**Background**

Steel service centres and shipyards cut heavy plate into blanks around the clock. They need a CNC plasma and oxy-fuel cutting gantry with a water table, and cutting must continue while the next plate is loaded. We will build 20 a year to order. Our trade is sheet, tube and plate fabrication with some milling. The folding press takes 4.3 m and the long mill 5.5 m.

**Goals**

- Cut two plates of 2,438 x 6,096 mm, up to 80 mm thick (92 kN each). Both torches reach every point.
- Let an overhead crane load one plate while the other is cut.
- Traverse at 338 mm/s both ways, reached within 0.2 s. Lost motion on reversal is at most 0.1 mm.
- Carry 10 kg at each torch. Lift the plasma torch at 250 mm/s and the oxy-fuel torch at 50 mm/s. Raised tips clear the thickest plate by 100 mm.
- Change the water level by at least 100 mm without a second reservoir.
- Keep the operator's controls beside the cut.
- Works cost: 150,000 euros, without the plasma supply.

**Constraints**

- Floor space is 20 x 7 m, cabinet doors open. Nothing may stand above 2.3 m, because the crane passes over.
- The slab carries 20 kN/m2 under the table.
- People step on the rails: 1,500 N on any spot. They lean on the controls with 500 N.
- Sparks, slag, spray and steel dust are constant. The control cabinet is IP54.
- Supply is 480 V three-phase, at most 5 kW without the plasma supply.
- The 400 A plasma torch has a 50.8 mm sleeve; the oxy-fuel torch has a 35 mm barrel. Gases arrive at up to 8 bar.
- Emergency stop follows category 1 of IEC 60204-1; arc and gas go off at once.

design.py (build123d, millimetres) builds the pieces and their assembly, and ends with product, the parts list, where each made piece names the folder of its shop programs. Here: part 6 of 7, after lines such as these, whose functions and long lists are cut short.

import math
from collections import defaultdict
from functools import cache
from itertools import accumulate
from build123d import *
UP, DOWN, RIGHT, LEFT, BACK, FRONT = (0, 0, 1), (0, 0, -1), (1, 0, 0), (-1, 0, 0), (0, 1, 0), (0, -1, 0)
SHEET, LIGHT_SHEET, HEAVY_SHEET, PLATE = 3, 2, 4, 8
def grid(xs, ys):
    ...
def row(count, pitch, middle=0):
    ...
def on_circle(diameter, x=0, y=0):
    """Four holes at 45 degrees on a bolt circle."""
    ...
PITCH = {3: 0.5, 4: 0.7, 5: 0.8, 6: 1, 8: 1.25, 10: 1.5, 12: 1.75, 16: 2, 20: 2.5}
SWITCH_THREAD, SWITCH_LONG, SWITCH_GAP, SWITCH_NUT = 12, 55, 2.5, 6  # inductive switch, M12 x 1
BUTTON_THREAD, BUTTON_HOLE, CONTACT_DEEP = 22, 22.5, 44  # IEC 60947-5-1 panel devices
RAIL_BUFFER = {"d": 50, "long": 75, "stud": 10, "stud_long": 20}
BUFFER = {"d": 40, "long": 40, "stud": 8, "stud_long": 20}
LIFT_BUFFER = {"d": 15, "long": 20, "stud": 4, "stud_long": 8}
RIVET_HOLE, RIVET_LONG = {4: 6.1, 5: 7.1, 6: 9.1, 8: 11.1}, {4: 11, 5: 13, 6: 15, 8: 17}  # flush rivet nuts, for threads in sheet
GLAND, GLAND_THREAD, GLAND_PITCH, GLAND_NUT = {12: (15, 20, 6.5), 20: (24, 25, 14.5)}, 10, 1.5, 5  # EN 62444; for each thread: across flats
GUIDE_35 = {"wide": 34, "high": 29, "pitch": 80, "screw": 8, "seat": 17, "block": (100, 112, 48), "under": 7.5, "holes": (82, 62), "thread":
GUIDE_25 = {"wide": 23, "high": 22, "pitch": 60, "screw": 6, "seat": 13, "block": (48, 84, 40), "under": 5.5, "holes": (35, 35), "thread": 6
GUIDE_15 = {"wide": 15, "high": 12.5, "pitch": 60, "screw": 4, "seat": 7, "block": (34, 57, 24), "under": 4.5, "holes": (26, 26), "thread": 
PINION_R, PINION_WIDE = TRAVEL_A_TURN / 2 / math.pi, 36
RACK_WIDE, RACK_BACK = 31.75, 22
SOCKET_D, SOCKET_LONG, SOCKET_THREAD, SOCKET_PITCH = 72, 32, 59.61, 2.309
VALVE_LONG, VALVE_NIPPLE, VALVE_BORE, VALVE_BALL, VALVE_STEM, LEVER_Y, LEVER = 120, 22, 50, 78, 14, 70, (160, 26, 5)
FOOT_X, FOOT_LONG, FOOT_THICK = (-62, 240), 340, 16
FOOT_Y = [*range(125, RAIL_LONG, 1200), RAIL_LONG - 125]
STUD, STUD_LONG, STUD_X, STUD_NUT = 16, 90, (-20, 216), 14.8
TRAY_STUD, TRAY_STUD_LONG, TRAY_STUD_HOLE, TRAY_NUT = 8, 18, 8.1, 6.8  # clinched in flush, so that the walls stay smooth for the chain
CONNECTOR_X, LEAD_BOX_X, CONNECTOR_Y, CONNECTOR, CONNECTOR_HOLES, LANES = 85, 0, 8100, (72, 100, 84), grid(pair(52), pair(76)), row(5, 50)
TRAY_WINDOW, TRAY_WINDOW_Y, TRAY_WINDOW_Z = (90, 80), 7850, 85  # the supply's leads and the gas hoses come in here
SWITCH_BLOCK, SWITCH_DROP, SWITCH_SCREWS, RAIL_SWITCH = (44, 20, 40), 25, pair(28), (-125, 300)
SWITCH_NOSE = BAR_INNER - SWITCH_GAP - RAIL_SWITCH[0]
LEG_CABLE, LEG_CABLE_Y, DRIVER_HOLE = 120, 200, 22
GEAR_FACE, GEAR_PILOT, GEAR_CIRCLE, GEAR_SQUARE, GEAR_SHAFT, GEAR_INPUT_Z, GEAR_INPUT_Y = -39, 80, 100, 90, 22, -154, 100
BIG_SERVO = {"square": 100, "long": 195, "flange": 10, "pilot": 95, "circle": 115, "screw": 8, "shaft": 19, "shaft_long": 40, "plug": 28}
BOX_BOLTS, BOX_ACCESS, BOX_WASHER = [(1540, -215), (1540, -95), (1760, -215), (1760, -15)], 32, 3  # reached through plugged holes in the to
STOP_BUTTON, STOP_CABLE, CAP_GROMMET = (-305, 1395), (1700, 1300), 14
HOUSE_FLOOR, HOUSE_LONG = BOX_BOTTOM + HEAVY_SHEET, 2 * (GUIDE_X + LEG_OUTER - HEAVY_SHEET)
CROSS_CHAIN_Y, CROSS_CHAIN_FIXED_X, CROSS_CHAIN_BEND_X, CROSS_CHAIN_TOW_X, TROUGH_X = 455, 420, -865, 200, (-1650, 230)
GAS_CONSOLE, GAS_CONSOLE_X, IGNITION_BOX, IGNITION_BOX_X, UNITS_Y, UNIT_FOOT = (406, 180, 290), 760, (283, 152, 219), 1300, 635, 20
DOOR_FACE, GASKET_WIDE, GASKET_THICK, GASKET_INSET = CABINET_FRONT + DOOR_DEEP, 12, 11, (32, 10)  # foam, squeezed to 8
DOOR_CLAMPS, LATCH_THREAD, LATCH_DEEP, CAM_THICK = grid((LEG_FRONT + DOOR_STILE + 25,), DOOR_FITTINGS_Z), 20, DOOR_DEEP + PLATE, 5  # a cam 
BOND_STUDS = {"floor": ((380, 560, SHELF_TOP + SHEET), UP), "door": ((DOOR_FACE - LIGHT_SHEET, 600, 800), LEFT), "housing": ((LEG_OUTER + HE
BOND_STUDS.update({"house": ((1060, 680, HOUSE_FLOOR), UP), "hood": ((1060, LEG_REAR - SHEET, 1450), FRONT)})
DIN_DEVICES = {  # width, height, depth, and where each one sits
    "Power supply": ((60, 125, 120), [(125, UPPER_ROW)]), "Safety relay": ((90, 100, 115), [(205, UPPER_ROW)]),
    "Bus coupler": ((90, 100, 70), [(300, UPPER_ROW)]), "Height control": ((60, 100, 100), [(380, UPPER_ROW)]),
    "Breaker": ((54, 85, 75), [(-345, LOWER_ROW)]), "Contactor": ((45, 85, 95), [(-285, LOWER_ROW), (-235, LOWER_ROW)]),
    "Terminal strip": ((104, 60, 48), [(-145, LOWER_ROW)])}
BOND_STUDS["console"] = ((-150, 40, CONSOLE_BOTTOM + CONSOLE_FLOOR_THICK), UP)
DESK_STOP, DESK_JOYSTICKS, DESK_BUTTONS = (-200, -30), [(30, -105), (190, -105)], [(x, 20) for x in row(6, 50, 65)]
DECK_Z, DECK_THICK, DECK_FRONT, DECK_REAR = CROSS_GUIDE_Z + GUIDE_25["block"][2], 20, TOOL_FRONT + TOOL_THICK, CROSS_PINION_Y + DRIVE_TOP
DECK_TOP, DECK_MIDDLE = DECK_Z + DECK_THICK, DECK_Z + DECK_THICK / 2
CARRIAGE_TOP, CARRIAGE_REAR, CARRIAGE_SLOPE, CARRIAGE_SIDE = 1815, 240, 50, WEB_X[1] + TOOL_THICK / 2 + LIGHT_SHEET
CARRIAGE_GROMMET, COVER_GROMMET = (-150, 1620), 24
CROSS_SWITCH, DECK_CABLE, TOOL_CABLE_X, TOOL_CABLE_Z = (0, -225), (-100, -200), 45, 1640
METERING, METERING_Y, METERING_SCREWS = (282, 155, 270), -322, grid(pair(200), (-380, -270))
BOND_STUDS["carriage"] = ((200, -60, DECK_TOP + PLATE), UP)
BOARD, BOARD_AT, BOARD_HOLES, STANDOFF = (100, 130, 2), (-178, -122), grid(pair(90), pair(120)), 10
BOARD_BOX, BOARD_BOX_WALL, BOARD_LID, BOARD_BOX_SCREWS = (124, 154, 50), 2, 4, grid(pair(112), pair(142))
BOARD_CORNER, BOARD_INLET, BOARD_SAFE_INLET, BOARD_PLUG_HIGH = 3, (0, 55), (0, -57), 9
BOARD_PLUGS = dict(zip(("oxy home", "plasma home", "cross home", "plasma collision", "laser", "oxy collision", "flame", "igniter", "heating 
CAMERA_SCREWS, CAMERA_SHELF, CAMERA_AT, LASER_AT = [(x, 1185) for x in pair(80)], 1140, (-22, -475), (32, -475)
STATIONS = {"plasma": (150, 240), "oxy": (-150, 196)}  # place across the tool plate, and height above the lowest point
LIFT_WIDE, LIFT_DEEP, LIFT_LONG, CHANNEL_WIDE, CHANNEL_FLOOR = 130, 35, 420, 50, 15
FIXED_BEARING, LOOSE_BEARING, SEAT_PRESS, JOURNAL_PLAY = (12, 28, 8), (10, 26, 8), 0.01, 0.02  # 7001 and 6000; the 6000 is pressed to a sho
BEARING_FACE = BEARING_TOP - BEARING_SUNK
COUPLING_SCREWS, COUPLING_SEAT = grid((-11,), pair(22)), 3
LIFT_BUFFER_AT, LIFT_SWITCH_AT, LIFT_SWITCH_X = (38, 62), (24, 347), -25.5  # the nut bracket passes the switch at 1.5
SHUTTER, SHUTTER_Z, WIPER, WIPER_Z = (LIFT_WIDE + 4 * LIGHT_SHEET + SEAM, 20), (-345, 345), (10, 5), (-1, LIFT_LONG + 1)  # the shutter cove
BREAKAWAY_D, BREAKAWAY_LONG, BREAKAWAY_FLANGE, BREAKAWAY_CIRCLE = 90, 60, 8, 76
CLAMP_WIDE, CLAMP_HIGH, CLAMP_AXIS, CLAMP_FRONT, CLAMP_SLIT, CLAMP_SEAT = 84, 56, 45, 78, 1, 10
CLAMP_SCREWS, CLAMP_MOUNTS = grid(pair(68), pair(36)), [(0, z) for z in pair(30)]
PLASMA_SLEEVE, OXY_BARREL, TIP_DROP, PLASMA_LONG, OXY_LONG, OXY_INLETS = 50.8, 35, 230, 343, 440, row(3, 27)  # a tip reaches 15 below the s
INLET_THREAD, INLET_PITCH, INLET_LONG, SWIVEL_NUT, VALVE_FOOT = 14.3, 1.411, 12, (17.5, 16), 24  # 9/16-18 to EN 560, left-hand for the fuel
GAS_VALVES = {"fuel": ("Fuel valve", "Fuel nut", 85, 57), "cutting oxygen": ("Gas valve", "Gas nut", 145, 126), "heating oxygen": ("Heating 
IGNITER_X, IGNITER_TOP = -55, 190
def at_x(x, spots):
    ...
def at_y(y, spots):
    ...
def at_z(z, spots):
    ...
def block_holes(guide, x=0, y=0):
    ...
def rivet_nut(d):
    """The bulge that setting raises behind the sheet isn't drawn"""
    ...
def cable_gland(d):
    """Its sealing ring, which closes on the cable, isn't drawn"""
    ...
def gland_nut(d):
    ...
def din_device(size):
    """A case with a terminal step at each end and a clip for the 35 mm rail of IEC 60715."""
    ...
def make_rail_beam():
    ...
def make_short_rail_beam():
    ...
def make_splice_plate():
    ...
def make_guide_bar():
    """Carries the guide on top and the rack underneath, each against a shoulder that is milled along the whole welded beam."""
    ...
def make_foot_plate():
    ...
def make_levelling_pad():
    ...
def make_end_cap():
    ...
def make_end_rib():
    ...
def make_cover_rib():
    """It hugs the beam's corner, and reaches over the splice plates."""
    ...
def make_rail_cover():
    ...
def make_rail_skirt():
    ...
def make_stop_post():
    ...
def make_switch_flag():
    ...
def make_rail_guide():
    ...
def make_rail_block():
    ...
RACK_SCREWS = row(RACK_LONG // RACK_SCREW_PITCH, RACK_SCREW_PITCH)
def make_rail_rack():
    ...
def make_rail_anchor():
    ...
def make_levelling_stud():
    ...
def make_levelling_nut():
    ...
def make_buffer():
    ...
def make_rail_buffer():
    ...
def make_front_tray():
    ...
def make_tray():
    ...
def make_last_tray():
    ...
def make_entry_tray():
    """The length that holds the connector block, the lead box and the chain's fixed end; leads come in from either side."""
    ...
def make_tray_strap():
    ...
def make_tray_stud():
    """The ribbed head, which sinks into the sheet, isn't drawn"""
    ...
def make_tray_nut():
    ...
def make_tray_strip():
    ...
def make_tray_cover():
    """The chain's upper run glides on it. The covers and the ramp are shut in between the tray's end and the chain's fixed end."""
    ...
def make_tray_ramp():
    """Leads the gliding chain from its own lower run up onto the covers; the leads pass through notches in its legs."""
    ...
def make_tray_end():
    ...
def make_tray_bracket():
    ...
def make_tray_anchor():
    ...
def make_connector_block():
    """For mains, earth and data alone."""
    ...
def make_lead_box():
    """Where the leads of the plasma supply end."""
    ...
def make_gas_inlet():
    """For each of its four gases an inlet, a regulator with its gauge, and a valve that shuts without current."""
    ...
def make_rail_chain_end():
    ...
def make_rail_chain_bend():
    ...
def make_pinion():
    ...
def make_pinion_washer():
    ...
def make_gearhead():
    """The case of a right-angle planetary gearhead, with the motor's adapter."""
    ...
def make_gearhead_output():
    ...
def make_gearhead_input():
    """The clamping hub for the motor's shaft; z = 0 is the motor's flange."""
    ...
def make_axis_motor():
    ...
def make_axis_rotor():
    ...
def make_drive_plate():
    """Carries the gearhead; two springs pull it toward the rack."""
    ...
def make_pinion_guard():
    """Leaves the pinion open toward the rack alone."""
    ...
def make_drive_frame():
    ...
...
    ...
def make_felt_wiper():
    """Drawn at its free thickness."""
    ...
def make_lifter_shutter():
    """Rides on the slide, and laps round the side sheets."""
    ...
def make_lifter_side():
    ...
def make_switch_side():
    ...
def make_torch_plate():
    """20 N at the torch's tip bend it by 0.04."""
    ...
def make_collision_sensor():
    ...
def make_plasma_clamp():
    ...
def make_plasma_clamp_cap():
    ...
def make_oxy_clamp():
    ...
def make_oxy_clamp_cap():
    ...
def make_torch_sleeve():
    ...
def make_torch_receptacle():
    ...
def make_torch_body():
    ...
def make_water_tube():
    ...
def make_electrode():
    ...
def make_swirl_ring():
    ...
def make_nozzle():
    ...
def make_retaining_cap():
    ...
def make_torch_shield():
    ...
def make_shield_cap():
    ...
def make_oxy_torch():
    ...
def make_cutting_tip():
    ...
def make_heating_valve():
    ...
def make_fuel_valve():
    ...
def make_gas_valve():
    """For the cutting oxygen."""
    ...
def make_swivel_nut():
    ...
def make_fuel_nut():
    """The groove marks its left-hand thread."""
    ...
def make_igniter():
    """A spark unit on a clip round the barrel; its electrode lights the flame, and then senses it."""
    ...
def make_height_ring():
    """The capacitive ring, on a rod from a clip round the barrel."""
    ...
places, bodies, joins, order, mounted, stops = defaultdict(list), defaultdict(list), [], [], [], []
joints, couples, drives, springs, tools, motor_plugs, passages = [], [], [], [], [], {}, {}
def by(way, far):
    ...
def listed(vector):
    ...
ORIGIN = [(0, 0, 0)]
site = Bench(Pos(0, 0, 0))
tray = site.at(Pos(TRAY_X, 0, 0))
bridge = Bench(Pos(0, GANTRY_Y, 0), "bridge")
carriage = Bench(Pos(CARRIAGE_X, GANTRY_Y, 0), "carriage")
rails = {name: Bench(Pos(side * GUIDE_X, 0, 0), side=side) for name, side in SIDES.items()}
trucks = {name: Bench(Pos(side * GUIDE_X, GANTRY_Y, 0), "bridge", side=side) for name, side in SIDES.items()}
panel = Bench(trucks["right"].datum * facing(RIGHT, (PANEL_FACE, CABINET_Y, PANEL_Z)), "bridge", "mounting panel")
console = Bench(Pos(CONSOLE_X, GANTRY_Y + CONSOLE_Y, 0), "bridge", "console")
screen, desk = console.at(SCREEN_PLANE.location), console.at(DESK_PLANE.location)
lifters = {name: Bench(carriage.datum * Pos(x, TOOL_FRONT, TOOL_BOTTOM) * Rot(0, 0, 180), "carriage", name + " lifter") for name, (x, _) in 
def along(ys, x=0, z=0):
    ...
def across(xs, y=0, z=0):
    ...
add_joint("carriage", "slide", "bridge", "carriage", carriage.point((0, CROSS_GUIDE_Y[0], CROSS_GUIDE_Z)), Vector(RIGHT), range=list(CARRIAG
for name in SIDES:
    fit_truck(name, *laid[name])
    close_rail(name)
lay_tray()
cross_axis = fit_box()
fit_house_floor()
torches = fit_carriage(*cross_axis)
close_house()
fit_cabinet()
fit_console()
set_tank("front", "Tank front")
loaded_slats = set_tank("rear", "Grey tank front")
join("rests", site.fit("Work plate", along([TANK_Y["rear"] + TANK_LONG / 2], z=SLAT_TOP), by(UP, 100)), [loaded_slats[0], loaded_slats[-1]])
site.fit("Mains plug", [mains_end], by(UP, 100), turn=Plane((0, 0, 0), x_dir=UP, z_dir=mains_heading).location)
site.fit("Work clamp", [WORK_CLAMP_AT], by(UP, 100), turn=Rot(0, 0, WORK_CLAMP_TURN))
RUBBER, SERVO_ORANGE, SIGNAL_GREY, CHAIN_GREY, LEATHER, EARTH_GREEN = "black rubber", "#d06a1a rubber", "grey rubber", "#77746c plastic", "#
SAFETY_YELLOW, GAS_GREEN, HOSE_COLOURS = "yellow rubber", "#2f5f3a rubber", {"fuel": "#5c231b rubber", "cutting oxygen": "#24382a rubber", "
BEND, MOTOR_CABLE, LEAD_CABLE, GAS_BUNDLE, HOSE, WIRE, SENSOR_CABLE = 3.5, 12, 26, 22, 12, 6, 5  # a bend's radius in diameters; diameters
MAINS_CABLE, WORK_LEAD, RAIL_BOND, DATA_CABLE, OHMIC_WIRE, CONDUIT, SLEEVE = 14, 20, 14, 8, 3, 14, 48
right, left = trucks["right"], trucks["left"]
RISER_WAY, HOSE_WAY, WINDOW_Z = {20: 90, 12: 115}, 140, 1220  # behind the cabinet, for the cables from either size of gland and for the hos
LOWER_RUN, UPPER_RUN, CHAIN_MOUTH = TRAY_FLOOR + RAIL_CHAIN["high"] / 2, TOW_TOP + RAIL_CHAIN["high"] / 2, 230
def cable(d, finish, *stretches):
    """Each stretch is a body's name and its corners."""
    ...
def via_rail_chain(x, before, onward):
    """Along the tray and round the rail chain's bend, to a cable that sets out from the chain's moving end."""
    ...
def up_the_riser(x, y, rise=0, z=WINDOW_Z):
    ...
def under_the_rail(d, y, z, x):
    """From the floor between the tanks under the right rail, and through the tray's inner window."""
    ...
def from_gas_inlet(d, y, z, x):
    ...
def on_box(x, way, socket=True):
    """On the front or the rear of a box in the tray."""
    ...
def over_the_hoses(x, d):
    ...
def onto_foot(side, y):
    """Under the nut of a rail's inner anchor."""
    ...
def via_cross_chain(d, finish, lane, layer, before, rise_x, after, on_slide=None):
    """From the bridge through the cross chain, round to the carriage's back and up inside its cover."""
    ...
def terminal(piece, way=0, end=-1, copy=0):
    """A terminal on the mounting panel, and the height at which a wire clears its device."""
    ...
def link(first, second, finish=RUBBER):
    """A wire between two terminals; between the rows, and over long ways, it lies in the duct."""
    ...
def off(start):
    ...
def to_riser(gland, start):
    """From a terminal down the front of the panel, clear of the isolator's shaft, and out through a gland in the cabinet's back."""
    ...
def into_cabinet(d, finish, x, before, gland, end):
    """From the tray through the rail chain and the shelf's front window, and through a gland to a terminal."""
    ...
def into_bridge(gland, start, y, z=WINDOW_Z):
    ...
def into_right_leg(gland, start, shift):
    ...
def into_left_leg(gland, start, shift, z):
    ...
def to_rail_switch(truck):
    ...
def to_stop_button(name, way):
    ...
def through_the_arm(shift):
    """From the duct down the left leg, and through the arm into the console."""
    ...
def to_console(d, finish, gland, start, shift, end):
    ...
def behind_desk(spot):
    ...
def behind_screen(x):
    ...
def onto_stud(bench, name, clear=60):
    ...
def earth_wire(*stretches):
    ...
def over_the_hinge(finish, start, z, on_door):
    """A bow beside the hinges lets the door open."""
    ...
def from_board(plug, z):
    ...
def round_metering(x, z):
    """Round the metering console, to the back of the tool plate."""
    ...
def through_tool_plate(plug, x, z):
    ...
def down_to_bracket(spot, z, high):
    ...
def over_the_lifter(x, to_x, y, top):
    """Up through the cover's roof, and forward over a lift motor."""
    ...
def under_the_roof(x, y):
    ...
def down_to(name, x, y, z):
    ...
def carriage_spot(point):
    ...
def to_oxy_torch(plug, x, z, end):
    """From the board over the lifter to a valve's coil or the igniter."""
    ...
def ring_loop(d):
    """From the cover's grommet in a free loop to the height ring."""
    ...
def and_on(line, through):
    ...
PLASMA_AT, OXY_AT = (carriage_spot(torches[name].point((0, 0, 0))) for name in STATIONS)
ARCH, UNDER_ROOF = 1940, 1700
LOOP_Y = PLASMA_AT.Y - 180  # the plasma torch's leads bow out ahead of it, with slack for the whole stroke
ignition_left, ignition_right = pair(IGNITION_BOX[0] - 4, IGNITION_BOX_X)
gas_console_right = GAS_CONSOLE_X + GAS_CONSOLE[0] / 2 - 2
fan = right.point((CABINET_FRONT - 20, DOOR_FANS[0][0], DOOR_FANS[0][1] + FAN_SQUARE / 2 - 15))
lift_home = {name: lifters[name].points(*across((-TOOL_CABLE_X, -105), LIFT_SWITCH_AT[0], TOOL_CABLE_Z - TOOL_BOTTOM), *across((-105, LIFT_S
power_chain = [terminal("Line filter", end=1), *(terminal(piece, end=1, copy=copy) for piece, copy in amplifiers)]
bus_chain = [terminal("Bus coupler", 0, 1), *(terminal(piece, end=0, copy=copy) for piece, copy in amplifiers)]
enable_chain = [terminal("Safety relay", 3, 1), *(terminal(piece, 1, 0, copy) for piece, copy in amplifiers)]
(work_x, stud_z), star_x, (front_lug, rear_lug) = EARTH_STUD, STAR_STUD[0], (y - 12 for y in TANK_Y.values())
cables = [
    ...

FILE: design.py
    cable(WORK_LEAD, RUBBER, ("frame", site.points((work_x + 12, rear_lug, stud_z), (1370, rear_lug - 12, stud_z), (1520, 8750, 10), (1520, TRAY_WINDOW_Y + 130, 10))
                              + under_the_rail(WORK_LEAD, 22, 90, LEAD_BOX_X) + on_box(LEAD_BOX_X, FRONT))),
    # From the star stud: the protective earth, the right rail, and along the front tank's foot the left rail
    cable(RAIL_BOND, EARTH_GREEN, ("frame", site.points((star_x - 12, rear_lug, stud_z), (990, rear_lug - 12, stud_z), (960, 8850, 7), (1300, TRAY_WINDOW_Y + 90, 7), (1800, TRAY_WINDOW_Y + 70, 7))
                                   + under_the_rail(RAIL_BOND, -18, 92, CONNECTOR_X - 10) + on_box(CONNECTOR_X - 10, FRONT))),
    cable(RAIL_BOND, RUBBER, ("frame", site.points((star_x + 12, rear_lug, stud_z), (1150, rear_lug - 40, stud_z), (1180, FOOT_Y[7] + 150, 7), *onto_foot(1, FOOT_Y[7] + 150)))),
    cable(RAIL_BOND, RUBBER, ("frame", site.points((star_x, rear_lug - 23, stud_z), (star_x, 8880, stud_z), (1100, 8760, 7), (1470, 8450, 7), *over_the_hoses(1470, RAIL_BOND)[::-1], (1470, 600, 7), (1080, 625, 7), (830, 615, 7),
                                                   (620, 510, 7), (400, 480, 7), (-70, 622, 7), (-1470, 622, 7), *onto_foot(-1, FOOT_Y[1] - 150)))),
    # Mains, earth and data into the cabinet; the safety relay's lines to the plasma supply's interlock and to the gas inlet
    into_cabinet(MAINS_CABLE, RUBBER, 92, on_box(92, BACK), "mains", terminal("Isolator")),
    into_cabinet(WIRE, EARTH_GREEN, 112, on_box(112, BACK, False), "earth", terminal("Earth bar")),
    into_cabinet(DATA_CABLE, SIGNAL_GREY, 58, on_box(58, BACK, False), "data", terminal("Bus coupler")),
    into_cabinet(WIRE, SAFETY_YELLOW, 32, on_box(32, BACK, False), "arc interlock", terminal("Safety relay", 4)),
    into_cabinet(WIRE, SAFETY_YELLOW, 42, from_gas_inlet(WIRE, -36, 92, 42), "gas shut-off", terminal("Safety relay", 5)),
    # On the mounting panel and the door
    link(terminal("Isolator", end=1), terminal("Breaker", 1, 1)), link(terminal("Breaker", 1), terminal("Contactor", 1)), link(terminal("Contactor", 1, 1), terminal("Contactor", 1, 1, 1)), link(terminal("Contactor", 1, copy=1), terminal("Line filter")),
    *(link(first, second) for first, second in zip(power_chain, power_chain[1:])),
    *(link(first, second, SIGNAL_GREY) for first, second in zip(bus_chain, bus_chain[1:])),
    *(link(first, second, SAFETY_YELLOW) for first, second in zip(enable_chain, enable_chain[1:])),
    link(terminal("Breaker", 3), terminal("Power supply", 0)), link(terminal("Safety relay", 4, 1), terminal("Bus coupler", 2, 1), SAFETY_YELLOW),
    *(link(terminal(piece, way), terminal("Terminal strip", k, 1), "blue rubber") for k, (piece, way) in enumerate((("Power supply", 3), ("Bus coupler", 5), ("Height control", 3)))),
    link(terminal("Safety relay", 0, 1), terminal("Power supply", 0, 1), "blue rubber"), link(terminal("Height control", 2, 1), terminal("Bus coupler", 5, 1), SIGNAL_GREY),
    *(link(terminal("Safety relay", 1 + k, 1), terminal("Contactor", 0, 1, k), SAFETY_YELLOW) for k in (0, 1)),
    over_the_hinge("blue rubber", terminal("Terminal strip", 6), 1120, [fan + by(UP, 100), fan]),
    # An earth wire of its own for each case
    earth_wire(("bridge", off(terminal("Earth bar", 9)) + onto_stud(right, "floor"))),
    over_the_hinge(EARTH_GREEN, terminal("Earth bar", 8), 1135, onto_stud(right, "door")),
    earth_wire(("bridge", to_riser("housing earth", terminal("Earth bar", 7)) + onto_stud(right, "housing"))),
    to_console(WIRE - 1, EARTH_GREEN, "console earth", terminal("Earth bar", 4), 20, onto_stud(console, "console", 100)),
    earth_wire(("bridge", into_bridge("house earth", terminal("Earth bar", 5), 420) + bridge.points((BOND_STUDS["house"][0][0], 420, WINDOW_Z)) + onto_stud(bridge, "house", WINDOW_Z - HOUSE_FLOOR))),
    *(earth_wire(("bridge", onto_stud(bridge, "house")[::-1] + bridge.points((x, BOND_STUDS["house"][0][1], HOUSE_FLOOR + 60)))) for x in (ignition_left, gas_console_right)),
    earth_wire(("bridge", onto_stud(bridge, "house")[::-1] + onto_stud(bridge, "hood"))),
    via_cross_chain(WIRE, EARTH_GREEN, 57, 0, into_bridge("carriage earth", terminal("Earth bar", 6), CROSS_CHAIN_Y + 57), 130, lambda x, y: carriage.points((x, y, 1590)) + onto_stud(carriage, "carriage")),
    # The bridge's motors, switches and stop buttons
    cable(MOTOR_CABLE, SERVO_ORANGE, ("bridge", into_right_leg("right motor", terminal("Axis amplifier", copy=2), -15) + motor_plugs["right"])),
    cable(MOTOR_CABLE, SERVO_ORANGE, ("bridge", into_left_leg("left motor", terminal("Axis amplifier"), -20, 700) + [motor_plugs["left"][0] + by(UP, 200)] + motor_plugs["left"])),
    cable(SENSOR_CABLE, SIGNAL_GREY, ("bridge", into_right_leg("right switch", terminal("Bus coupler", 2), 10) + to_rail_switch(right))),
    cable(SENSOR_CABLE, SIGNAL_GREY, ("bridge", into_left_leg("left switch", terminal("Bus coupler", 3), -8, 800) + to_rail_switch(left))),
    to_stop_button("right", 0), to_stop_button("left", 1),
    # The console
    to_console(10, SIGNAL_GREY, "console supply", terminal("Terminal strip", 3), 10, behind_screen(0)), to_console(DATA_CABLE, SIGNAL_GREY, "console bus", terminal("Bus coupler", 1), 0, behind_screen(-40)),
    to_console(WIRE, SIGNAL_GREY, "console stop", terminal("Safety relay", 2), -10, behind_desk(DESK_STOP)),
    *(cable(SENSOR_CABLE, SIGNAL_GREY, ("bridge", behind_desk(spot)[::-1] + behind_screen(spot[0] + 20))) for spot in (*DESK_JOYSTICKS, *DESK_BUTTONS)),
    # Torch lead, 120 V and plasma gases, up to their boxes on the bridge; the divided arc voltage, back to the height control
    *(via_rail_chain(x, on_box(x, BACK), cable(d, RUBBER, ("bridge", up_the_riser(x, y, 40) + bridge.points((ignition_right, y, WINDOW_Z))))) for d, x, y in ((LEAD_CABLE, -3, UNITS_Y), (WIRE, 15, 680))),
    via_rail_chain(LANES[1], from_gas_inlet(GAS_BUNDLE, -20, LOWER_RUN, LANES[1]),
                   cable(GAS_BUNDLE, GAS_GREEN, ("bridge", up_the_riser(LANES[1], 530, 25, 1255) + bridge.points((1130, 530, 1255), (1030, 600, 1255), (gas_console_right, 600, 1255))))),
    cable(WIRE, RUBBER, ("bridge", bridge.points(*across((ignition_left, gas_console_right), 650, 1290)))),
    cable(WIRE, SIGNAL_GREY, ("bridge", into_bridge("arc voltage", terminal("Height control", 1), 590, 1255) + bridge.points((ignition_right, 590, 1255)))),
    # Through the cross chain to the carriage: torch lead, ohmic wire, plasma gases and the three hoses of the oxy-fuel torch
    via_cross_chain(LEAD_CABLE, RUBBER, -46, 0, bridge.points((ignition_left, 600, WINDOW_Z), (1090, 600, WINDOW_Z), (960, CROSS_CHAIN_Y - 46, WINDOW_Z)), 110,
                    lambda x, y: under_the_roof(x, y) + over_the_lifter(x, PLASMA_AT.X, LOOP_Y, ARCH), ("plasma slide", torches["plasma"].points((0, 0, PLASMA_LONG + 80), (0, 0, 200)))),
    via_cross_chain(OHMIC_WIRE, "blue rubber", -33, 17, bridge.points((ignition_left, 575, 1245), (1110, 575, 1245), (990, CROSS_CHAIN_Y - 33, 1245)), 92,
                    lambda x, y: under_the_roof(x, y) + over_the_lifter(x, PLASMA_AT.X, LOOP_Y - 45, ARCH), ("plasma slide", torches["plasma"].points((0, 45, PLASMA_LONG + 80), (0, 45, 60), (0, 25, 60)))),
    via_cross_chain(GAS_BUNDLE, GAS_GREEN, -20, 0, bridge.points((GAS_CONSOLE_X, UNITS_Y - GAS_CONSOLE[1] / 2 + 2, WINDOW_Z), (GAS_CONSOLE_X, CROSS_CHAIN_Y - 20, WINDOW_Z)), 75,
                    lambda x, y: carriage.points((x, y, UNDER_ROOF), (x, METERING_Y + METERING[1] / 2 - 2, UNDER_ROOF))),
    *(via_rail_chain(lane, from_gas_inlet(HOSE, 28 - 14 * k, LOWER_RUN, lane), via_cross_chain(
        HOSE, HOSE_COLOURS[gas], 14 * k, -10, up_the_riser(lane, CROSS_CHAIN_Y + 14 * k), -125 - 20 * k,
        lambda x, y, inlet=inlet: under_the_roof(x, y) + over_the_lifter(x, OXY_AT.X - inlet, OXY_AT.Y, ARCH - 60), down_to("oxy", inlet, 0, OXY_LONG + VALVE_FOOT + GAS_VALVES[gas][2])))
      for k, (gas, inlet, lane) in enumerate(zip(GAS_VALVES, OXY_INLETS, row(3, 14, LANES[0])))),
    # Through the cross chain: the motors, the board's control cable and safe 24 V, the height ring and the camera
    via_cross_chain(MOTOR_CABLE, SERVO_ORANGE, 0, 10, into_bridge("cross motor", terminal("Axis amplifier", copy=1), CROSS_CHAIN_Y, WINDOW_Z + 20), -148, lambda x, y: motor_plugs["cross"]),
    *(via_cross_chain(MOTOR_CABLE, SERVO_ORANGE, lane, 10, into_bridge(name + " motor", terminal("Lift amplifier", copy=copy), CROSS_CHAIN_Y + lane, WINDOW_Z + 20), rise_x,
                      lambda x, y, plug=motor_plugs[name]: carriage.points((x, y, plug[0].Z), (carriage_spot(plug[0]).X, -100, plug[0].Z)) + plug[1:])
      for name, lane, copy, rise_x in (("oxy", 14, 0, -190), ("plasma", 28, 1, 150))),

    via_cross_chain(MOTOR_CABLE, SIGNAL_GREY, 46, 0, into_bridge("control", terminal("Bus coupler", 4), CROSS_CHAIN_Y + 46), -200, lambda x, y: carriage.points((x, y, 1645)) + from_board(BOARD_INLET, 1645)[::-1]),
    via_cross_chain(WIRE, SAFETY_YELLOW, 42, -14, into_bridge("valve supply", terminal("Safety relay", 3), CROSS_CHAIN_Y + 42, WINDOW_Z - 15), -213,
                    lambda x, y: carriage.points((x, y, 1670)) + from_board(BOARD_SAFE_INLET, 1670)[::-1]),
    and_on(via_cross_chain(SENSOR_CABLE, RUBBER, 50, -14, into_bridge("height ring", terminal("Height control"), CROSS_CHAIN_Y + 50, WINDOW_Z - 15), -224,
                           lambda x, y: carriage.points((x, y, CARRIAGE_GROMMET[1]), (x, *CARRIAGE_GROMMET), (-400, *CARRIAGE_GROMMET))), ring_loop(CONDUIT)),
    via_cross_chain(SENSOR_CABLE, RUBBER, 42, 14, (through_the_arm(-20) + behind_screen(-80))[::-1] + right.points(*along((LEG_CABLE_Y, CROSS_CHAIN_Y + 42), 65, WINDOW_Z)), -175,
                    lambda x, y: carriage.points((x, y, 1655)) + round_metering(CAMERA_AT[0], 1655) + down_to_bracket(CAMERA_AT, 1655, 80)),
    # The leather sleeve round the plasma torch's gas hoses and lead, and the conduit round the height ring's cable
    cable(50, LEATHER, ("carriage", carriage.points((100, METERING_Y + 50, DECK_TOP + METERING[2]), (100, METERING_Y + 50, ARCH + 25), (PLASMA_AT.X, LOOP_Y, ARCH + 25), (PLASMA_AT.X, LOOP_Y, ARCH - 170))),
          down_to("plasma", 0, 0, PLASMA_LONG)),
    and_on(cable(CONDUIT, RUBBER, ("carriage", carriage.points(*across((LIGHT_SHEET - CARRIAGE_SIDE, -400), *CARRIAGE_GROMMET)))), ring_loop(CONDUIT)),
    # From the station board
    *(cable(SENSOR_CABLE, SIGNAL_GREY, ("carriage", through_tool_plate(name + " home", x + TOOL_CABLE_X, TOOL_CABLE_Z) + lift_home[name])) for name, (x, _) in STATIONS.items()),
    cable(SENSOR_CABLE, SIGNAL_GREY, ("carriage", from_board(BOARD_PLUGS["cross home"], 1615) + carriage.points((*DECK_CABLE, 1615), *at_z(DECK_Z - SWITCH_DROP, (
        DECK_CABLE, (DECK_CABLE[0], -275), (CROSS_SWITCH[0], -275), (CROSS_SWITCH[0], CROSS_SWITCH[1] + SWITCH_NOSE - SWITCH_LONG)))))),
    cable(SENSOR_CABLE, RUBBER, ("carriage", through_tool_plate("laser", LASER_AT[0], 1622) + down_to_bracket(LASER_AT, 1622, 55))),
    cable(SENSOR_CABLE, RUBBER, ("carriage", through_tool_plate("plasma collision", 10, 1630) + carriage.points((10, -720, 1630), (10, -720, 1400))), down_to("plasma", 0, 24 - BREAKAWAY_LONG - CLAMP_AXIS, TIP_DROP + 44)),
    cable(SENSOR_CABLE, RUBBER, ("carriage", through_tool_plate("oxy collision", -34, 1647) + carriage.points((-34, -570, 1647), (-34, -570, 1400))), down_to("oxy", 0, 24 - BREAKAWAY_LONG - CLAMP_AXIS, TIP_DROP + 44)),
    *(to_oxy_torch(gas, -70 - 10 * k, 1685 - 10 * k, (inlet, 40, OXY_LONG + VALVE_FOOT + GAS_VALVES[gas][3])) for k, (gas, inlet) in enumerate(zip(GAS_VALVES, OXY_INLETS))),
    *(to_oxy_torch(plug, x, z, (IGNITER_X, y, IGNITER_TOP)) for plug, x, z, y in (("igniter", -100, 1650, 6), ("flame", -100, 1625, -6)))]


# ---- What each piece is

BLUE, DARK, TANK_GREY, DUSTY, CABINET_GREY, RUST, SOOT = "#222b69 paint", "#34353a paint", "#b9bcb2 paint", "#9d9a91 paint", "#8e908b paint", "#3b3029 paint", "#43352a paint"
STEEL, ALUMINIUM, BLACK_ANODISED, BLACKENED, ZINC = "mild steel S235", "aluminium 6061-T6", "#2a2622 anodised aluminium", "blackened steel", "zinc steel"
MADE = {
    (STEEL, "#c5a397 paint"): ["Tank front"],
    (STEEL, TANK_GREY): ["Grey tank front", "Tank rear", "Tank side", "Tank floor", "Standpipe"],
    (STEEL, "#a39d89 paint"): ["Side rim", "End rim"],
    (STEEL, RUST): ["Air hood", "Hood web", "Cross beam", "Slag bucket", "Bucket end"],
    (STEEL, "#33302c steel"): ["Slat", "Slat carrier", "Frame end", "Tie rod"],  # bare, for they carry the arc's current
    (STEEL, BLACKENED): ["Riser", "Drive plate", "Drive frame", "Drive bar", "Tow arm", "Pinion guard"],
    (STEEL, DUSTY): ["Rail cover", "Tray cover", "Tray ramp", "Foot plate", "Tray bracket"],
    (STEEL, DARK): ["Rail beam", "Short rail beam", "Splice plate", "Guide bar", "Levelling pad", "End rib", "Cover rib", "Stop post", "Switch flag", "Saddle", "Striker", "Leg base", "Leg front", "Leg inner", "Leg gusset", "Gusset plate",
                    "Leg hatch", "Right nose", "Left nose", "Inner cheek", "Outer cheek", "Heat shield", "Camera bracket", "Arm root", "Arm reach", "Arm post", "Arm flange", "Post flange"],
    (STEEL, BLUE): ["End cap", "Rail skirt", "Front tray", "Tray", "Entry tray", "Last tray", "Tray end", "Tray strap", "Leg rear", "Right leg outer", "Left leg outer", "Leg top", "Box channel", "Box top", "Diaphragm", "Box end frame", "Box cap", "Fascia", "Fascia end",
                    "Front pad", "Rear pad", "Cross stop", "House floor", "House hood", "Roof hatch", "Right house end", "Left house end", "Duct lid", "Chain trough", "Housing cheek", "Chain cheek", "Housing back", "Shelf", "Tow plate",
                    "Housing hood", "Console face", "Console side", "Console floor", "Console back", "Carriage cover", "Carriage back"],
    (STEEL, CABINET_GREY): ["Cabinet", "Cabinet roof", "Cabinet floor", "Door frame", "Cabinet door"],
    (STEEL, SOOT): ["Lifter cover", "Lifter shutter", "Lifter side", "Switch side"],
    ("galvanised steel DX51D", ZINC): ["Mounting panel"],
    ("free-cutting steel 11SMnPb30", ZINC): ["Pinion washer", "Spring cup", "Spacer", "Bearing cap"],
    ("spring steel", BLACKENED): ["Mesh spring"],
    (ALUMINIUM, BLACK_ANODISED): ["Switch block", "Deck", "Tool plate", "Carriage web", "Lifter base", "Bearing block", "End block", "Motor mount", "Slide", "Nut bracket", "Torch plate",
                                  "Plasma clamp", "Plasma clamp cap", "Oxy clamp", "Oxy clamp cap"],
    ("FR4", "green"): ["Station board"]}


def thread(spots, way, d, deep, male=False, pitch=None):
    return [{"male": male, "d": d, "pitch": pitch or PITCH[d], "from": listed(spot), "to": listed(Vector(spot) + by(way, deep))} for spot in spots]


def bought(name, finish=None, grams=None, threads=None, material=None, **more):
    given = {"bought": name, "finish": finish, "grams": grams, "threads": threads, "material": material, **more}
    return {key: value for key, value in given.items() if value is not None}


def block_threads(guide):
    return thread(at_z(guide["block"][2], block_holes(guide)), DOWN, guide["thread"], guide["deep"])


def stud_thread(size):
    return thread(ORIGIN, DOWN, size["stud"], size["stud_long"], True)


HARD, BLACK, GREY = "bearing steel 100Cr6", "black plastic", "light grey plastic"
RACK_SET, GEARHEAD = "hardened helical rack and pinion set, module 2, 30 teeth, AGMA 10", "right-angle planetary gearbox 24:1, size 90, 5 arcmin"
AXIS_SERVO, LIFT_SERVO = "AC servo motor 480 V 1.2 kW 3.8 Nm with absolute encoder, IP65", "AC servo motor 480 V 250 W 0.8 Nm with 24 V brake and absolute encoder, IP65"
LARGE_GUIDE, MIDDLE_GUIDE, SMALL_GUIDE = (f"linear guide size {size}, rail and sealed block with long-life lubricator" for size in (35, 25, 15))
PLASMA_TORCH, OXY_TORCH, BALL_SCREW = "400 A quick-release plasma torch with consumables", "oxy-fuel machine torch, barrel 35", "ball screw 16 x 5 with flanged nut, wipers and long-life lubricator"
RAIL_CHAIN_NAME, CROSS_CHAIN_NAME, PANEL_PC = "enclosed gliding cable chain 270 x 84, R150, with reverse-bend links at its moving end", "enclosed cable chain 140 x 60, R156", "CNC panel PC 24 V 60 W with 19 inch touch screen"
BALL_VALVE, DOOR_HANDLE = "ball valve G2 with PTFE seats and stem seal", "lockable door-coupling handle for a main switch, 22 mm"
HINGE, LATCH = "screw-on hinge 80, with a stop at 110 degrees", "quarter-turn latch M20 with grip bar, key lock and seals"
VALVE_NAMES = {"fuel": "solenoid valve for fuel gas 24 V 8 W with flashback arrestor and swivel nut 9/16-18 left-hand",
               "cutting oxygen": "oxygen-clean solenoid valve 24 V 8 W with check valve and swivel nut 9/16-18 right-hand",
               "heating oxygen": "oxygen-clean solenoid valve 24 V 8 W with flashback arrestor and swivel nut 9/16-18 right-hand"}
PANEL_THREAD, SWIVEL_THREAD, SWITCH_PITCH = thread(ORIGIN, DOWN, BUTTON_THREAD, 14, True, 1.5), thread([(0, 0, 2)], UP, INLET_THREAD, INLET_LONG + 1, pitch=INLET_PITCH), 1
BOUGHT = {
    "Work plate": bought("hot-rolled plate 12 mm", "#b5a08a paint", material=STEEL, prop=True),
    "Valve socket": bought("weld socket G2 to EN 10241", TANK_GREY, threads=thread(ORIGIN, UP, SOCKET_THREAD, SOCKET_LONG, pitch=SOCKET_PITCH), material=STEEL),
    "Ball valve": bought(BALL_VALVE, "brass", 2000, thread(ORIGIN, DOWN, SOCKET_THREAD, VALVE_NIPPLE, True, SOCKET_PITCH), "brass CW617N"),
    "Valve lever": bought(BALL_VALVE, "stainless steel", material="stainless steel 304"),
    "Earth stud": bought("weld stud M12 with cable lugs and nut", "steel", material=STEEL),
    "Bond stud": bought("weld stud M6 with earth lug and nut", "steel", material=STEEL),
    **{f"Rivet nut M{d}": bought(f"flush rivet nut M{d}", ZINC, threads=thread(ORIGIN, DOWN, d, long), material=STEEL) for d, long in RIVET_LONG.items()},
    **{f"{place} strip": bought(f"rubber edge strip for the {place.lower()} window", "black rubber", material="rubber") for place in ("Tray", "Riser")},
    **{f"Gland M{d}": bought(f"cable gland M{d} x 1.5 with seal and strain relief, IP68", "grey plastic", threads=thread(ORIGIN, DOWN, d, GLAND_THREAD, True, GLAND_PITCH), material="PA6") for d in GLAND},
    **{f"Gland nut M{d}": bought(f"lock nut M{d} x 1.5", "nickel", threads=thread(ORIGIN, UP, d, GLAND_NUT, pitch=GLAND_PITCH), material="brass C360") for d in GLAND},
    "Box plug": bought(f"rubber blanking plug for a hole of {BOX_ACCESS}", "black rubber", material="rubber"),
    "Felt wiper": bought(f"self-adhesive flame-resistant felt strip {WIPER[0]} x {WIPER[1]}", "grey felt", material="felt"),
    "Tray stud": bought(f"flush-head self-clinching stud M{TRAY_STUD} x {TRAY_STUD_LONG}", ZINC, threads=thread([(0, 0, -SHEET)], DOWN, TRAY_STUD, TRAY_STUD_LONG - SHEET, True), material=STEEL),
    "Tray nut": bought(f"ISO4032 M{TRAY_STUD}", ZINC),
    "Cap grommet": bought(f"rubber grommet for a hole of {CAP_GROMMET}", "black rubber", material="rubber"), "Cover grommet": bought(f"rubber grommet for a hole of {COVER_GROMMET}", "black rubber", material="rubber"),
    "Door gasket": bought(f"self-adhesive EPDM foam strip {GASKET_WIDE} x {GASKET_THICK}", "black rubber", material="foam"),
    "Rail anchor": bought("wedge anchor M12 with nut and washer", ZINC, material=STEEL),
    "Tray anchor": bought("wedge anchor M10 with nut and washer", ZINC, material=STEEL),
    "Levelling stud": bought(f"ROD M{STUD}x{STUD_LONG}", ZINC), "Levelling nut": bought(f"ISO4032 M{STUD}", ZINC), "Thin nut": bought("ISO4035 M12x1"),
    "Shaft nut": bought("self-locking shaft nut M12 x 1", BLACKENED, threads=thread(ORIGIN, UP, FIXED_BEARING[0], 10, pitch=1), material="steel C45"),
    "Box dowel": bought("ISO2338 12x28"), "Drive dowel": bought("ISO2338 8x35"), "Lifter dowel": bought("ISO2338 5x16"), "Box washer": bought("ISO7089 M16", ZINC),
    "Rail buffer": bought("cellular polyurethane buffer 50 x 75 with stud M10", "black rubber", 120, stud_thread(RAIL_BUFFER)),
    "Buffer": bought("cellular polyurethane buffer 40 x 40 with stud M8", "black rubber", 50, stud_thread(BUFFER)),
    "Lift buffer": bought("cellular polyurethane buffer 15 x 20 with stud M4", "black rubber", 6, stud_thread(LIFT_BUFFER)),
    "Rail guide": bought(LARGE_GUIDE, "steel", material=HARD), "Rail block": bought(LARGE_GUIDE, "steel", 1600, block_threads(GUIDE_35), HARD),
    "Cross guide": bought(MIDDLE_GUIDE, "steel", material=HARD), "Cross block": bought(MIDDLE_GUIDE, "steel", 510, block_threads(GUIDE_25), HARD),
    "Drive guide": bought(SMALL_GUIDE, "steel", material=HARD), "Lift guide": bought(SMALL_GUIDE, "steel", material=HARD),
    "Small block": bought(SMALL_GUIDE, "steel", 150, block_threads(GUIDE_15), HARD),
    "Rail rack": bought(RACK_SET, "steel", threads=thread(at_y(RACK_BACK, grid(RACK_SCREWS, (0,))), FRONT, 8, 14), material="steel C45"),
    "Cross rack": bought(RACK_SET, "steel", material="steel C45"), "Pinion": bought(RACK_SET, "steel", material="case-hardening steel 16MnCr5"),
    "Gearhead": bought(GEARHEAD, "aluminium", 4500, thread(at_z(GEAR_FACE, on_circle(GEAR_CIRCLE)), DOWN, 6, 15)
                       + thread(at_y(GEAR_INPUT_Y, on_circle(BIG_SERVO["circle"], 0, GEAR_INPUT_Z)), FRONT, BIG_SERVO["screw"], 15), ALUMINIUM),
    "Gearhead output": bought(GEARHEAD, "steel", 1800, thread([(0, 0, PINION_WIDE / 2 - 1)], DOWN, 8, 19), "alloy steel 42CrMo4"),
    "Gearhead input": bought(GEARHEAD, "steel", 600, material="alloy steel 42CrMo4"),
    "Axis motor": bought(AXIS_SERVO, "black paint", 4200, material=ALUMINIUM), "Axis rotor": bought(AXIS_SERVO, "steel", 1300, material="steel C45"),
    "Lift motor": bought(LIFT_SERVO, "black paint", 1200, material=ALUMINIUM), "Lift rotor": bought(LIFT_SERVO, "steel", 300, material="steel C45"),
    "Ball screw": bought(BALL_SCREW, "steel", threads=thread([(0, 0, BEARING_FACE)], UP, FIXED_BEARING[0], 11, True, 1), material=HARD),
    "Ball nut": bought(BALL_SCREW, "steel", material=HARD),
    "Coupling": bought("clamping bellows coupling 10 / 14", "aluminium", 50, thread(at_y(-0.5, COUPLING_SCREWS), FRONT, 3, 8), ALUMINIUM),
    "Fixed bearing inner": bought("angular-contact ball bearing 7001", "steel", material=HARD), "Fixed bearing outer": bought("angular-contact ball bearing 7001", "steel", material=HARD),
    "Loose bearing inner": bought("BEARING 6000"), "Loose bearing outer": bought("BEARING 6000"),
    "Limit switch": bought("inductive sensor M12 x 1, 24 V PNP, 4 mm on all metals", "chrome", 25, thread(ORIGIN, UP, SWITCH_THREAD, SWITCH_LONG - 6, True, SWITCH_PITCH), "brass C360"),
    "Rail chain end": bought(RAIL_CHAIN_NAME, BLACK, 1400, material="PA6-GF30"), "Rail chain bend": bought(RAIL_CHAIN_NAME, BLACK, 4000, material="PA6-GF30"),
    "Cross chain end": bought(CROSS_CHAIN_NAME, BLACK, 500, material="PA6-GF30"), "Cross chain bend": bought(CROSS_CHAIN_NAME, BLACK, 1700, material="PA6-GF30"),
    "Connector block": bought("junction box with keyed connectors for 480 V 32 A, earth and data, IP65", "grey paint", 800, material="aluminium A380"),
    "Lead box": bought("junction box for a plasma supply's torch lead, work lead and interlock, 400 A, IP65", "grey paint", 1200, material="aluminium A380"),
    "Gas inlet": bought("gas inlet panel with four regulators and normally closed solenoid valves 24 V 5 W", "dark grey paint", 12000, material=STEEL),
    "Mains plug": bought("three-phase plug 480 V 32 A to IEC 60309, IP67", "red plastic", 300, material="PA6"),
    "Work clamp": bought("screw work clamp 400 A", "brass", 500, material="brass CW617N"),
    "Gas console": bought("automatic gas selection console 120 V with earth terminal, 8 bar", "dark grey paint", 13600, material=STEEL),
    "Ignition box": bought("plasma ignition console 120 V with earth terminal, arc voltage divider 50:1 and ohmic contact sensing", "dark grey paint", 9100, material=STEEL),
    "Metering console": bought("gas metering console, 8 bar", "dark grey paint", 6400, thread(at_z(0, METERING_SCREWS), UP, 6, 14), STEEL),
    "Collision sensor": bought("sprung, self-centring torch collision sensor 24 V", "dark grey paint", 600, thread(at_y(BREAKAWAY_LONG, CLAMP_MOUNTS), FRONT, 6, 12), ALUMINIUM),
    "Torch sleeve": bought(PLASMA_TORCH, "stainless steel", material="stainless steel 304"), "Torch receptacle": bought(PLASMA_TORCH, "stainless steel", 450, material="stainless steel 304"),
    "Torch body": bought(PLASMA_TORCH, "stainless steel", 500, material="stainless steel 304"), "Swirl ring": bought(PLASMA_TORCH, "white", 8, material="ceramic"),
    **{piece: bought(PLASMA_TORCH, "copper", material="copper") for piece in ("Electrode", "Nozzle", "Torch shield")},
    **{piece: bought(PLASMA_TORCH, "brass", material="brass C360") for piece in ("Water tube", "Retaining cap", "Shield cap")},
    "Oxy torch": bought(OXY_TORCH, "brass", 1500, thread(at_z(OXY_LONG, grid(OXY_INLETS, (0,))), UP, INLET_THREAD, INLET_LONG, True, INLET_PITCH), "brass CW617N"),
    "Cutting tip": bought(OXY_TORCH, "copper", material="copper"),
    **{valve: bought(VALVE_NAMES[gas], "brass", 400 if gas == "cutting oxygen" else 350, material="brass CW617N") for gas, (valve, *_) in GAS_VALVES.items()},
    **{swivel: bought(VALVE_NAMES[gas], "brass", threads=SWIVEL_THREAD, material="brass CW617N") for gas, (_, swivel, *_) in GAS_VALVES.items()},
    "Igniter": bought("spark igniter 24 V 6 W with flame sensor and clip", "stainless steel", 250, material="stainless steel 304"),
    "Height ring": bought("capacitive height sensor 24 V, 0 to 10 V, with insulated ring, preamplifier and clip", "stainless steel", 180, material="stainless steel 304"),
    "Camera": bought("Ethernet camera 3 W, powered over its cable, IP67", "black paint", 200, thread([(x - CAMERA_AT[0], y - CAMERA_AT[1], 0) for x, y in CAMERA_HOLES], UP, 4, 8), ALUMINIUM),
    "Laser pointer": bought("laser pointer 24 V 1 mW, M12 x 1", "black paint", 40, thread(ORIGIN, DOWN, SWITCH_THREAD, 20, True, SWITCH_PITCH), ALUMINIUM),
    "Board standoff": bought("hexagon standoff M3 x 10, male and female", "brass", 2, thread(ORIGIN, DOWN, 3, 8, True) + thread([(0, 0, STANDOFF)], DOWN, 3, 7), "brass C360"),
    "Board box": bought("die-cast box 124 x 154 x 50, IP66", "grey paint", threads=thread(at_z(BOARD_BOX[2], BOARD_BOX_SCREWS), DOWN, 4, 12), material="aluminium A380"),
    "Board lid": bought("sealed lid for a die-cast box 124 x 154, tapped for glands", "grey paint", material="aluminium A380",
                        threads=[tapped for d, spots in BOARD_GLANDS.items() for tapped in thread(at_z(0, spots), UP, d, BOARD_LID, pitch=GLAND_PITCH)]),
    "Axis amplifier": bought("servo amplifier 480 V 1.5 kW, 10 A peak, with quick-stop input, braking resistor, dynamic brake and safe torque off", GREY, 2200),
    "Lift amplifier": bought("servo amplifier 480 V 400 W, 4 A peak, with quick-stop input, brake output and safe torque off", GREY, 1300),
    "Line filter": bought("three-phase line filter 480 V 20 A", "aluminium", 1100, material=ALUMINIUM),
    "Power supply": bought("power supply 480 V to 24 V 10 A, with rail clip", "aluminium", 900), "Safety relay": bought("two-channel safety relay 24 V with four instant and three delayed outputs of 6 A, with rail clip", "yellow plastic", 250),
    "Bus coupler": bought("real-time Ethernet coupler with 32 inputs and outputs, 24 V, with rail clip", GREY, 350), "Height control": bought("height control 24 V for arc voltage, ohmic contact and capacitive ring, with rail clip", "blue plastic", 300),
    "Breaker": bought("three-pole circuit breaker 480 V 20 A, with rail clip", GREY, 360), "Contactor": bought("three-pole contactor 25 A, coil 24 V, with rail clip", GREY, 480),
    "Terminal strip": bought("terminal strip, 20 ways, with rail clip", "orange plastic", 200), "DIN rail": bought("top-hat rail 35 x 7.5", ZINC, material="galvanised steel DX51D"),
    "Wire duct": bought("slotted wire duct 40 x 60", "grey plastic", material="PVC"), "Earth bar": bought("earth bar, 10 ways", "copper", material="copper"),
    "Filter fan": bought("filter fan 24 V 5 W, 150 square, IP54", GREY, 600), "Outlet filter": bought("outlet filter, 150 square, IP54", GREY, 200),
    "Door clamp": bought(LATCH, "black paint", threads=thread([(0, 0, -LATCH_DEEP - CAM_THICK)], UP, 6, 14), material="zinc"),
    "Latch housing": bought(LATCH, "black paint", threads=thread(ORIGIN, DOWN, LATCH_THREAD, LATCH_DEEP - 1, True, GLAND_PITCH), material="zinc"),
    "Latch cam": bought("cam for a quarter-turn latch, square 8", ZINC, material=STEEL),
    "Hinge leaf": bought(HINGE, "black paint", material=STEEL), "Hinge wing": bought(HINGE, "black paint", material=STEEL),
    "Contact block": bought("contact block for 22 mm operators, 24 V 3 A", BLACK, 45, thread(ORIGIN, DOWN, BUTTON_THREAD, 14, pitch=1.5)),
    "Stop button": bought("emergency stop mushroom, 22 mm", "red plastic", 35, PANEL_THREAD), "Push button": bought("push button, 22 mm", GREY, 20, PANEL_THREAD),
    "Joystick": bought("four-way joystick, 22 mm", GREY, 60, PANEL_THREAD), "Main switch": bought(DOOR_HANDLE, "red plastic", 70, PANEL_THREAD),
    "Door coupling": bought(DOOR_HANDLE, BLACK, 25, thread(ORIGIN, DOWN, BUTTON_THREAD, 14, pitch=1.5)), "Isolator": bought("three-pole main switch 480 V 32 A with extension shaft", GREY, 350),
    "Panel PC": bought(PANEL_PC, "#5b6070 paint", 7500, material=ALUMINIUM), "Touch screen": bought(PANEL_PC, "#eef2ff plastic", 800, material="glass"),
    "Screen gasket": bought(PANEL_PC, "black rubber", material="foam")}
SCREW_STANDARDS = {"Screw": "ISO4762", "Button screw": "ISO7380", "Bolt": "ISO4017"}
pieces = {
    **{name: {"folder": name.lower().replace(" ", "_"), "material": material, "finish": finish} for (material, finish), names in MADE.items() for name in names},
    **BOUGHT,
    **{name: bought(f"{SCREW_STANDARDS[kind]} {size}", ZINC) for name in places for kind, _, size in [name.rpartition(" ")] if kind in SCREW_STANDARDS}}
pieces["Grey tank front"]["folder"] = "tank_front"
pieces["Foot plate"]["threads"] = thread(across(STUD_X), UP, STUD, FOOT_THICK)
pieces["Lifter base"]["threads"] = thread(at_x(-LIFT_WIDE / 2, [LIFT_SWITCH_AT]), RIGHT, SWITCH_THREAD, (LIFT_WIDE - CHANNEL_WIDE) / 2, pitch=SWITCH_PITCH)
pieces["Switch block"]["threads"] = thread([(0, -SWITCH_BLOCK[1] / 2, -SWITCH_DROP)], BACK, SWITCH_THREAD, SWITCH_BLOCK[1], pitch=SWITCH_PITCH)


def copies(piece, shape):
    return [place * shape for place in places[piece]]


if __name__ == "__main__":
    assembly = Compound(children=[
        *copies("Foot plate", make_foot_plate()),  # Foot plate
        *copies("Rail anchor", make_rail_anchor()),  # Rail anchor
        *copies("Levelling stud", make_levelling_stud()),  # Levelling stud
        *copies("Levelling nut", make_levelling_nut()),  # Levelling nut
        *copies("Rail beam", make_rail_beam()),  # Rail beam
        *copies("Guide bar", make_guide_bar()),  # Guide bar
        *copies("Levelling pad", make_levelling_pad()),  # Levelling pad
        *copies("Cover rib", make_cover_rib()),  # Cover rib
        *copies("End rib", make_end_rib()),  # End rib
        *copies("Stop post", make_stop_post()),  # Stop post
        *copies("Switch flag", make_switch_flag()),  # Switch flag
        *copies("Short rail beam", make_short_rail_beam()),  # Short rail beam
        *copies("Splice plate", make_splice_plate()),  # Splice plate
        *copies("Rail rack", make_rail_rack()),  # Rail rack
        *copies("Rail guide", make_rail_guide()),  # Rail guide
        *copies("Rail block", make_rail_block()),  # Rail block
        *copies("Rail buffer", make_rail_buffer()),  # Rail buffer
        *copies("Saddle", make_saddle()),  # Saddle
        *copies("Striker", make_striker()),  # Striker
        *copies("Switch block", make_switch_block()),  # Switch block
        *copies("Limit switch", make_limit_switch()),  # Limit switch
        *copies("Thin nut", make_thin_nut()),  # Thin nut
        *copies("Drive frame", make_drive_frame()),  # Drive frame
        *copies("Drive guide", make_drive_guide()),  # Drive guide
        *copies("Small block", make_small_block()),  # Small block
        *copies("Drive plate", make_drive_plate()),  # Drive plate
        *copies("Gearhead output", make_gearhead_output()),  # Gearhead output
        *copies("Gearhead input", make_gearhead_input()),  # Gearhead input
        *copies("Gearhead", make_gearhead()),  # Gearhead
        *copies("Axis motor", make_axis_motor()),  # Axis motor
        *copies("Axis rotor", make_axis_rotor()),  # Axis rotor
        *copies("Pinion", make_pinion()),  # Pinion
        *copies("Pinion washer", make_pinion_washer()),  # Pinion washer
        *copies("Pinion guard", make_pinion_guard()),  # Pinion guard
        *copies("Drive dowel", make_drive_dowel()),  # Drive dowel
        *copies("Spring cup", make_spring_cup()),  # Spring cup
        *copies("Mesh spring", make_mesh_spring()),  # Mesh spring
        *copies("Riser", make_riser()),  # Riser
        *copies("Leg base", make_leg_base()),  # Leg base
        *copies("Leg inner", make_leg_inner()),  # Leg inner
        *copies("Right leg outer", make_right_leg_outer()),  # Right leg outer
        *copies("Leg front", make_leg_front()),  # Leg front
        *copies("Leg rear", make_leg_rear()),  # Leg rear
        *copies("Leg gusset", make_leg_gusset()),  # Leg gusset
        *copies("Gusset plate", make_gusset_plate()),  # Gusset plate
        *copies("Leg top", make_leg_top()),  # Leg top
        *copies("Leg hatch", make_leg_hatch()),  # Leg hatch
        *copies("Right nose", make_right_nose()),  # Right nose
        *copies("Inner cheek", make_inner_cheek()),  # Inner cheek
        *copies("Outer cheek", make_outer_cheek()),  # Outer cheek
        *copies("Box dowel", make_box_dowel()),  # Box dowel
        *copies("Rail skirt", make_rail_skirt()),  # Rail skirt
        *copies("Rail cover", make_rail_cover()),  # Rail cover
        *copies("End cap", make_end_cap()),  # End cap
        *copies("Left leg outer", make_left_leg_outer()),  # Left leg outer
        *copies("Left nose", make_left_nose()),  # Left nose
        *copies("Front tray", make_front_tray()),  # Front tray
        *copies("Tray end", make_tray_end()),  # Tray end
        *copies("Tray stud", make_tray_stud()),  # Tray stud
        *copies("Tray bracket", make_tray_bracket()),  # Tray bracket
        *copies("Tray nut", make_tray_nut()),  # Tray nut
        *copies("Entry tray", make_entry_tray()),  # Entry tray
        *copies("Rivet nut M6", rivet_nut(6)),  # Rivet nut M6
        *copies("Tray strip", make_tray_strip()),  # Tray strip
        *copies("Tray", make_tray()),  # Tray
        *copies("Tray strap", make_tray_strap()),  # Tray strap
        *copies("Last tray", make_last_tray()),  # Last tray
        *copies("Tray anchor", make_tray_anchor()),  # Tray anchor
        *copies("Connector block", make_connector_block()),  # Connector block
        *copies("Lead box", make_lead_box()),  # Lead box
        *copies("Rail chain end", make_rail_chain_end()),  # Rail chain end
        *copies("Rail chain bend", make_rail_chain_bend()),  # Rail chain bend
        *copies("Tray cover", make_tray_cover()),  # Tray cover
        *copies("Tray ramp", make_tray_ramp()),  # Tray ramp
        *copies("Gas inlet", make_gas_inlet()),  # Gas inlet
        *copies("Box channel", make_box_channel()),  # Box channel
        *copies("Diaphragm", make_diaphragm()),  # Diaphragm
        *copies("Box end frame", make_box_end_frame()),  # Box end frame
        *copies("Box top", make_box_top()),  # Box top
        *copies("Front pad", make_front_pad()),  # Front pad
        *copies("Rear pad", make_rear_pad()),  # Rear pad
        *copies("Cross stop", make_cross_stop()),  # Cross stop
        *copies("Fascia", make_fascia()),  # Fascia
        *copies("Fascia end", make_fascia_end()),  # Fascia end
        *copies("Box washer", make_box_washer()),  # Box washer
        *copies("Box plug", make_box_plug()),  # Box plug
        *copies("Box cap", make_box_cap()),  # Box cap
        *copies("Cap grommet", make_cap_grommet()),  # Cap grommet
        *copies("Stop button", make_stop_button()),  # Stop button
        *copies("Contact block", make_contact_block()),  # Contact block
        *copies("Cross rack", make_cross_rack()),  # Cross rack
        *copies("Cross guide", make_cross_guide()),  # Cross guide
        *copies("Cross block", make_cross_block()),  # Cross block
        *copies("Buffer", make_buffer()),  # Buffer
        *copies("House floor", make_house_floor()),  # House floor
        *copies("Chain trough", make_chain_trough()),  # Chain trough
        *copies("Bond stud", make_bond_stud()),  # Bond stud
        *copies("Rivet nut M8", rivet_nut(8)),  # Rivet nut M8
        *copies("Spacer", make_spacer()),  # Spacer
        *copies("Heat shield", make_heat_shield()),  # Heat shield
        *copies("Gas console", make_gas_console()),  # Gas console
        *copies("Ignition box", make_ignition_box()),  # Ignition box
        *copies("Cross chain end", make_cross_chain_end()),  # Cross chain end
        *copies("Cross chain bend", make_cross_chain_bend()),  # Cross chain bend
        *copies("Duct lid", make_duct_lid()),  # Duct lid
        *copies("Deck", make_deck()),  # Deck
        *copies("Carriage web", make_carriage_web()),  # Carriage web
        *copies("Metering console", make_metering_console()),  # Metering console
        *copies("Board box", make_board_box()),  # Board box
        *copies("Board standoff", make_board_standoff()),  # Board standoff
        *copies("Station board", make_station_board()),  # Station board
        *copies("Board lid", make_board_lid()),  # Board lid
        *copies("Gland M12", cable_gland(12)),  # Gland M12
        *copies("Gland M20", cable_gland(20)),  # Gland M20
        *copies("Drive bar", make_drive_bar()),  # Drive bar
        *copies("Tow arm", make_tow_arm()),  # Tow arm
        *copies("Tool plate", make_tool_plate()),  # Tool plate
        *copies("Camera bracket", make_camera_bracket()),  # Camera bracket
        *copies("Camera", make_camera()),  # Camera
        *copies("Laser pointer", make_laser_pointer()),  # Laser pointer
        *copies("Lifter base", make_lifter_base()),  # Lifter base
        *copies("Lift guide", make_lift_guide()),  # Lift guide

        *copies("Lifter dowel", make_lifter_dowel()),  # Lifter dowel
        *copies("Ball screw", make_ball_screw()),  # Ball screw
        *copies("Ball nut", make_ball_nut()),  # Ball nut
        *copies("Nut bracket", make_nut_bracket()),  # Nut bracket
        *copies("Bearing block", make_bearing_block()),  # Bearing block
        *copies("Fixed bearing inner", make_fixed_bearing_inner()),  # Fixed bearing inner
        *copies("Fixed bearing outer", make_fixed_bearing_outer()),  # Fixed bearing outer
        *copies("Shaft nut", make_shaft_nut()),  # Shaft nut
        *copies("Bearing cap", make_bearing_cap()),  # Bearing cap
        *copies("Coupling", make_coupling()),  # Coupling
        *copies("Lift buffer", make_lift_buffer()),  # Lift buffer
        *copies("End block", make_end_block()),  # End block
        *copies("Loose bearing inner", make_loose_bearing_inner()),  # Loose bearing inner
        *copies("Loose bearing outer", make_loose_bearing_outer()),  # Loose bearing outer
        *copies("Motor mount", make_motor_mount()),  # Motor mount
        *copies("Lift motor", make_lift_motor()),  # Lift motor
        *copies("Lift rotor", make_lift_rotor()),  # Lift rotor
        *copies("Slide", make_slide()),  # Slide
        *copies("Switch side", make_switch_side()),  # Switch side
        *copies("Lifter side", make_lifter_side()),  # Lifter side
        *copies("Lifter cover", make_lifter_cover()),  # Lifter cover
        *copies("Felt wiper", make_felt_wiper()),  # Felt wiper
        *copies("Lifter shutter", make_lifter_shutter()),  # Lifter shutter
        *copies("Torch plate", make_torch_plate()),  # Torch plate
        *copies("Collision sensor", make_collision_sensor()),  # Collision sensor
        *copies("Plasma clamp", make_plasma_clamp()),  # Plasma clamp
        *copies("Torch sleeve", make_torch_sleeve()),  # Torch sleeve
        *copies("Torch receptacle", make_torch_receptacle()),  # Torch receptacle
        *copies("Torch body", make_torch_body()),  # Torch body
        *copies("Water tube", make_water_tube()),  # Water tube
        *copies("Electrode", make_electrode()),  # Electrode
        *copies("Swirl ring", make_swirl_ring()),  # Swirl ring
        *copies("Nozzle", make_nozzle()),  # Nozzle
        *copies("Retaining cap", make_retaining_cap()),  # Retaining cap
        *copies("Torch shield", make_torch_shield()),  # Torch shield
        *copies("Shield cap", make_shield_cap()),  # Shield cap
        *copies("Plasma clamp cap", make_plasma_clamp_cap()),  # Plasma clamp cap
        *copies("Oxy clamp", make_oxy_clamp()),  # Oxy clamp
        *copies("Oxy torch", make_oxy_torch()),  # Oxy torch
        *copies("Cutting tip", make_cutting_tip()),  # Cutting tip
        *copies("Oxy clamp cap", make_oxy_clamp_cap()),  # Oxy clamp cap
        *copies("Fuel valve", make_fuel_valve()),  # Fuel valve
        *copies("Fuel nut", make_fuel_nut()),  # Fuel nut
        *copies("Gas valve", make_gas_valve()),  # Gas valve
        *copies("Gas nut", make_swivel_nut()),  # Gas nut
        *copies("Heating valve", make_heating_valve()),  # Heating valve
        *copies("Heating nut", make_swivel_nut()),  # Heating nut
        *copies("Igniter", make_igniter()),  # Igniter
        *copies("Height ring", make_height_ring()),  # Height ring
        *copies("Carriage cover", make_carriage_cover()),  # Carriage cover
        *copies("Carriage back", make_carriage_back()),  # Carriage back
        *copies("Cover grommet", make_cover_grommet()),  # Cover grommet
        *copies("House hood", make_house_hood()),  # House hood
        *copies("Right house end", make_right_house_end()),  # Right house end
        *copies("Left house end", make_left_house_end()),  # Left house end
        *copies("Roof hatch", make_roof_hatch()),  # Roof hatch
        *copies("Housing back", make_housing_back()),  # Housing back
        *copies("Tow plate", make_tow_plate()),  # Tow plate
        *copies("Shelf", make_shelf()),  # Shelf
        *copies("Housing cheek", make_housing_cheek()),  # Housing cheek
        *copies("Chain cheek", make_chain_cheek()),  # Chain cheek
        *copies("Housing hood", make_housing_hood()),  # Housing hood
        *copies("Riser strip", make_riser_strip()),  # Riser strip
        *copies("Cabinet", make_cabinet()),  # Cabinet
        *copies("Cabinet floor", make_cabinet_floor()),  # Cabinet floor
        *copies("Cabinet roof", make_cabinet_roof()),  # Cabinet roof
        *copies("Door frame", make_door_frame()),  # Door frame
        *copies("Rivet nut M5", rivet_nut(5)),  # Rivet nut M5
        *copies("Gland nut M12", gland_nut(12)),  # Gland nut M12
        *copies("Gland nut M20", gland_nut(20)),  # Gland nut M20
        *copies("Mounting panel", make_mounting_panel()),  # Mounting panel
        *copies("Axis amplifier", make_axis_amplifier()),  # Axis amplifier
        *copies("Lift amplifier", make_lift_amplifier()),  # Lift amplifier
        *copies("Line filter", make_line_filter()),  # Line filter
        *copies("Wire duct", make_wire_duct()),  # Wire duct
        *copies("Earth bar", make_earth_bar()),  # Earth bar
        *copies("DIN rail", make_din_rail()),  # DIN rail
        *copies("Power supply", din_device(DIN_DEVICES["Power supply"][0])),  # Power supply
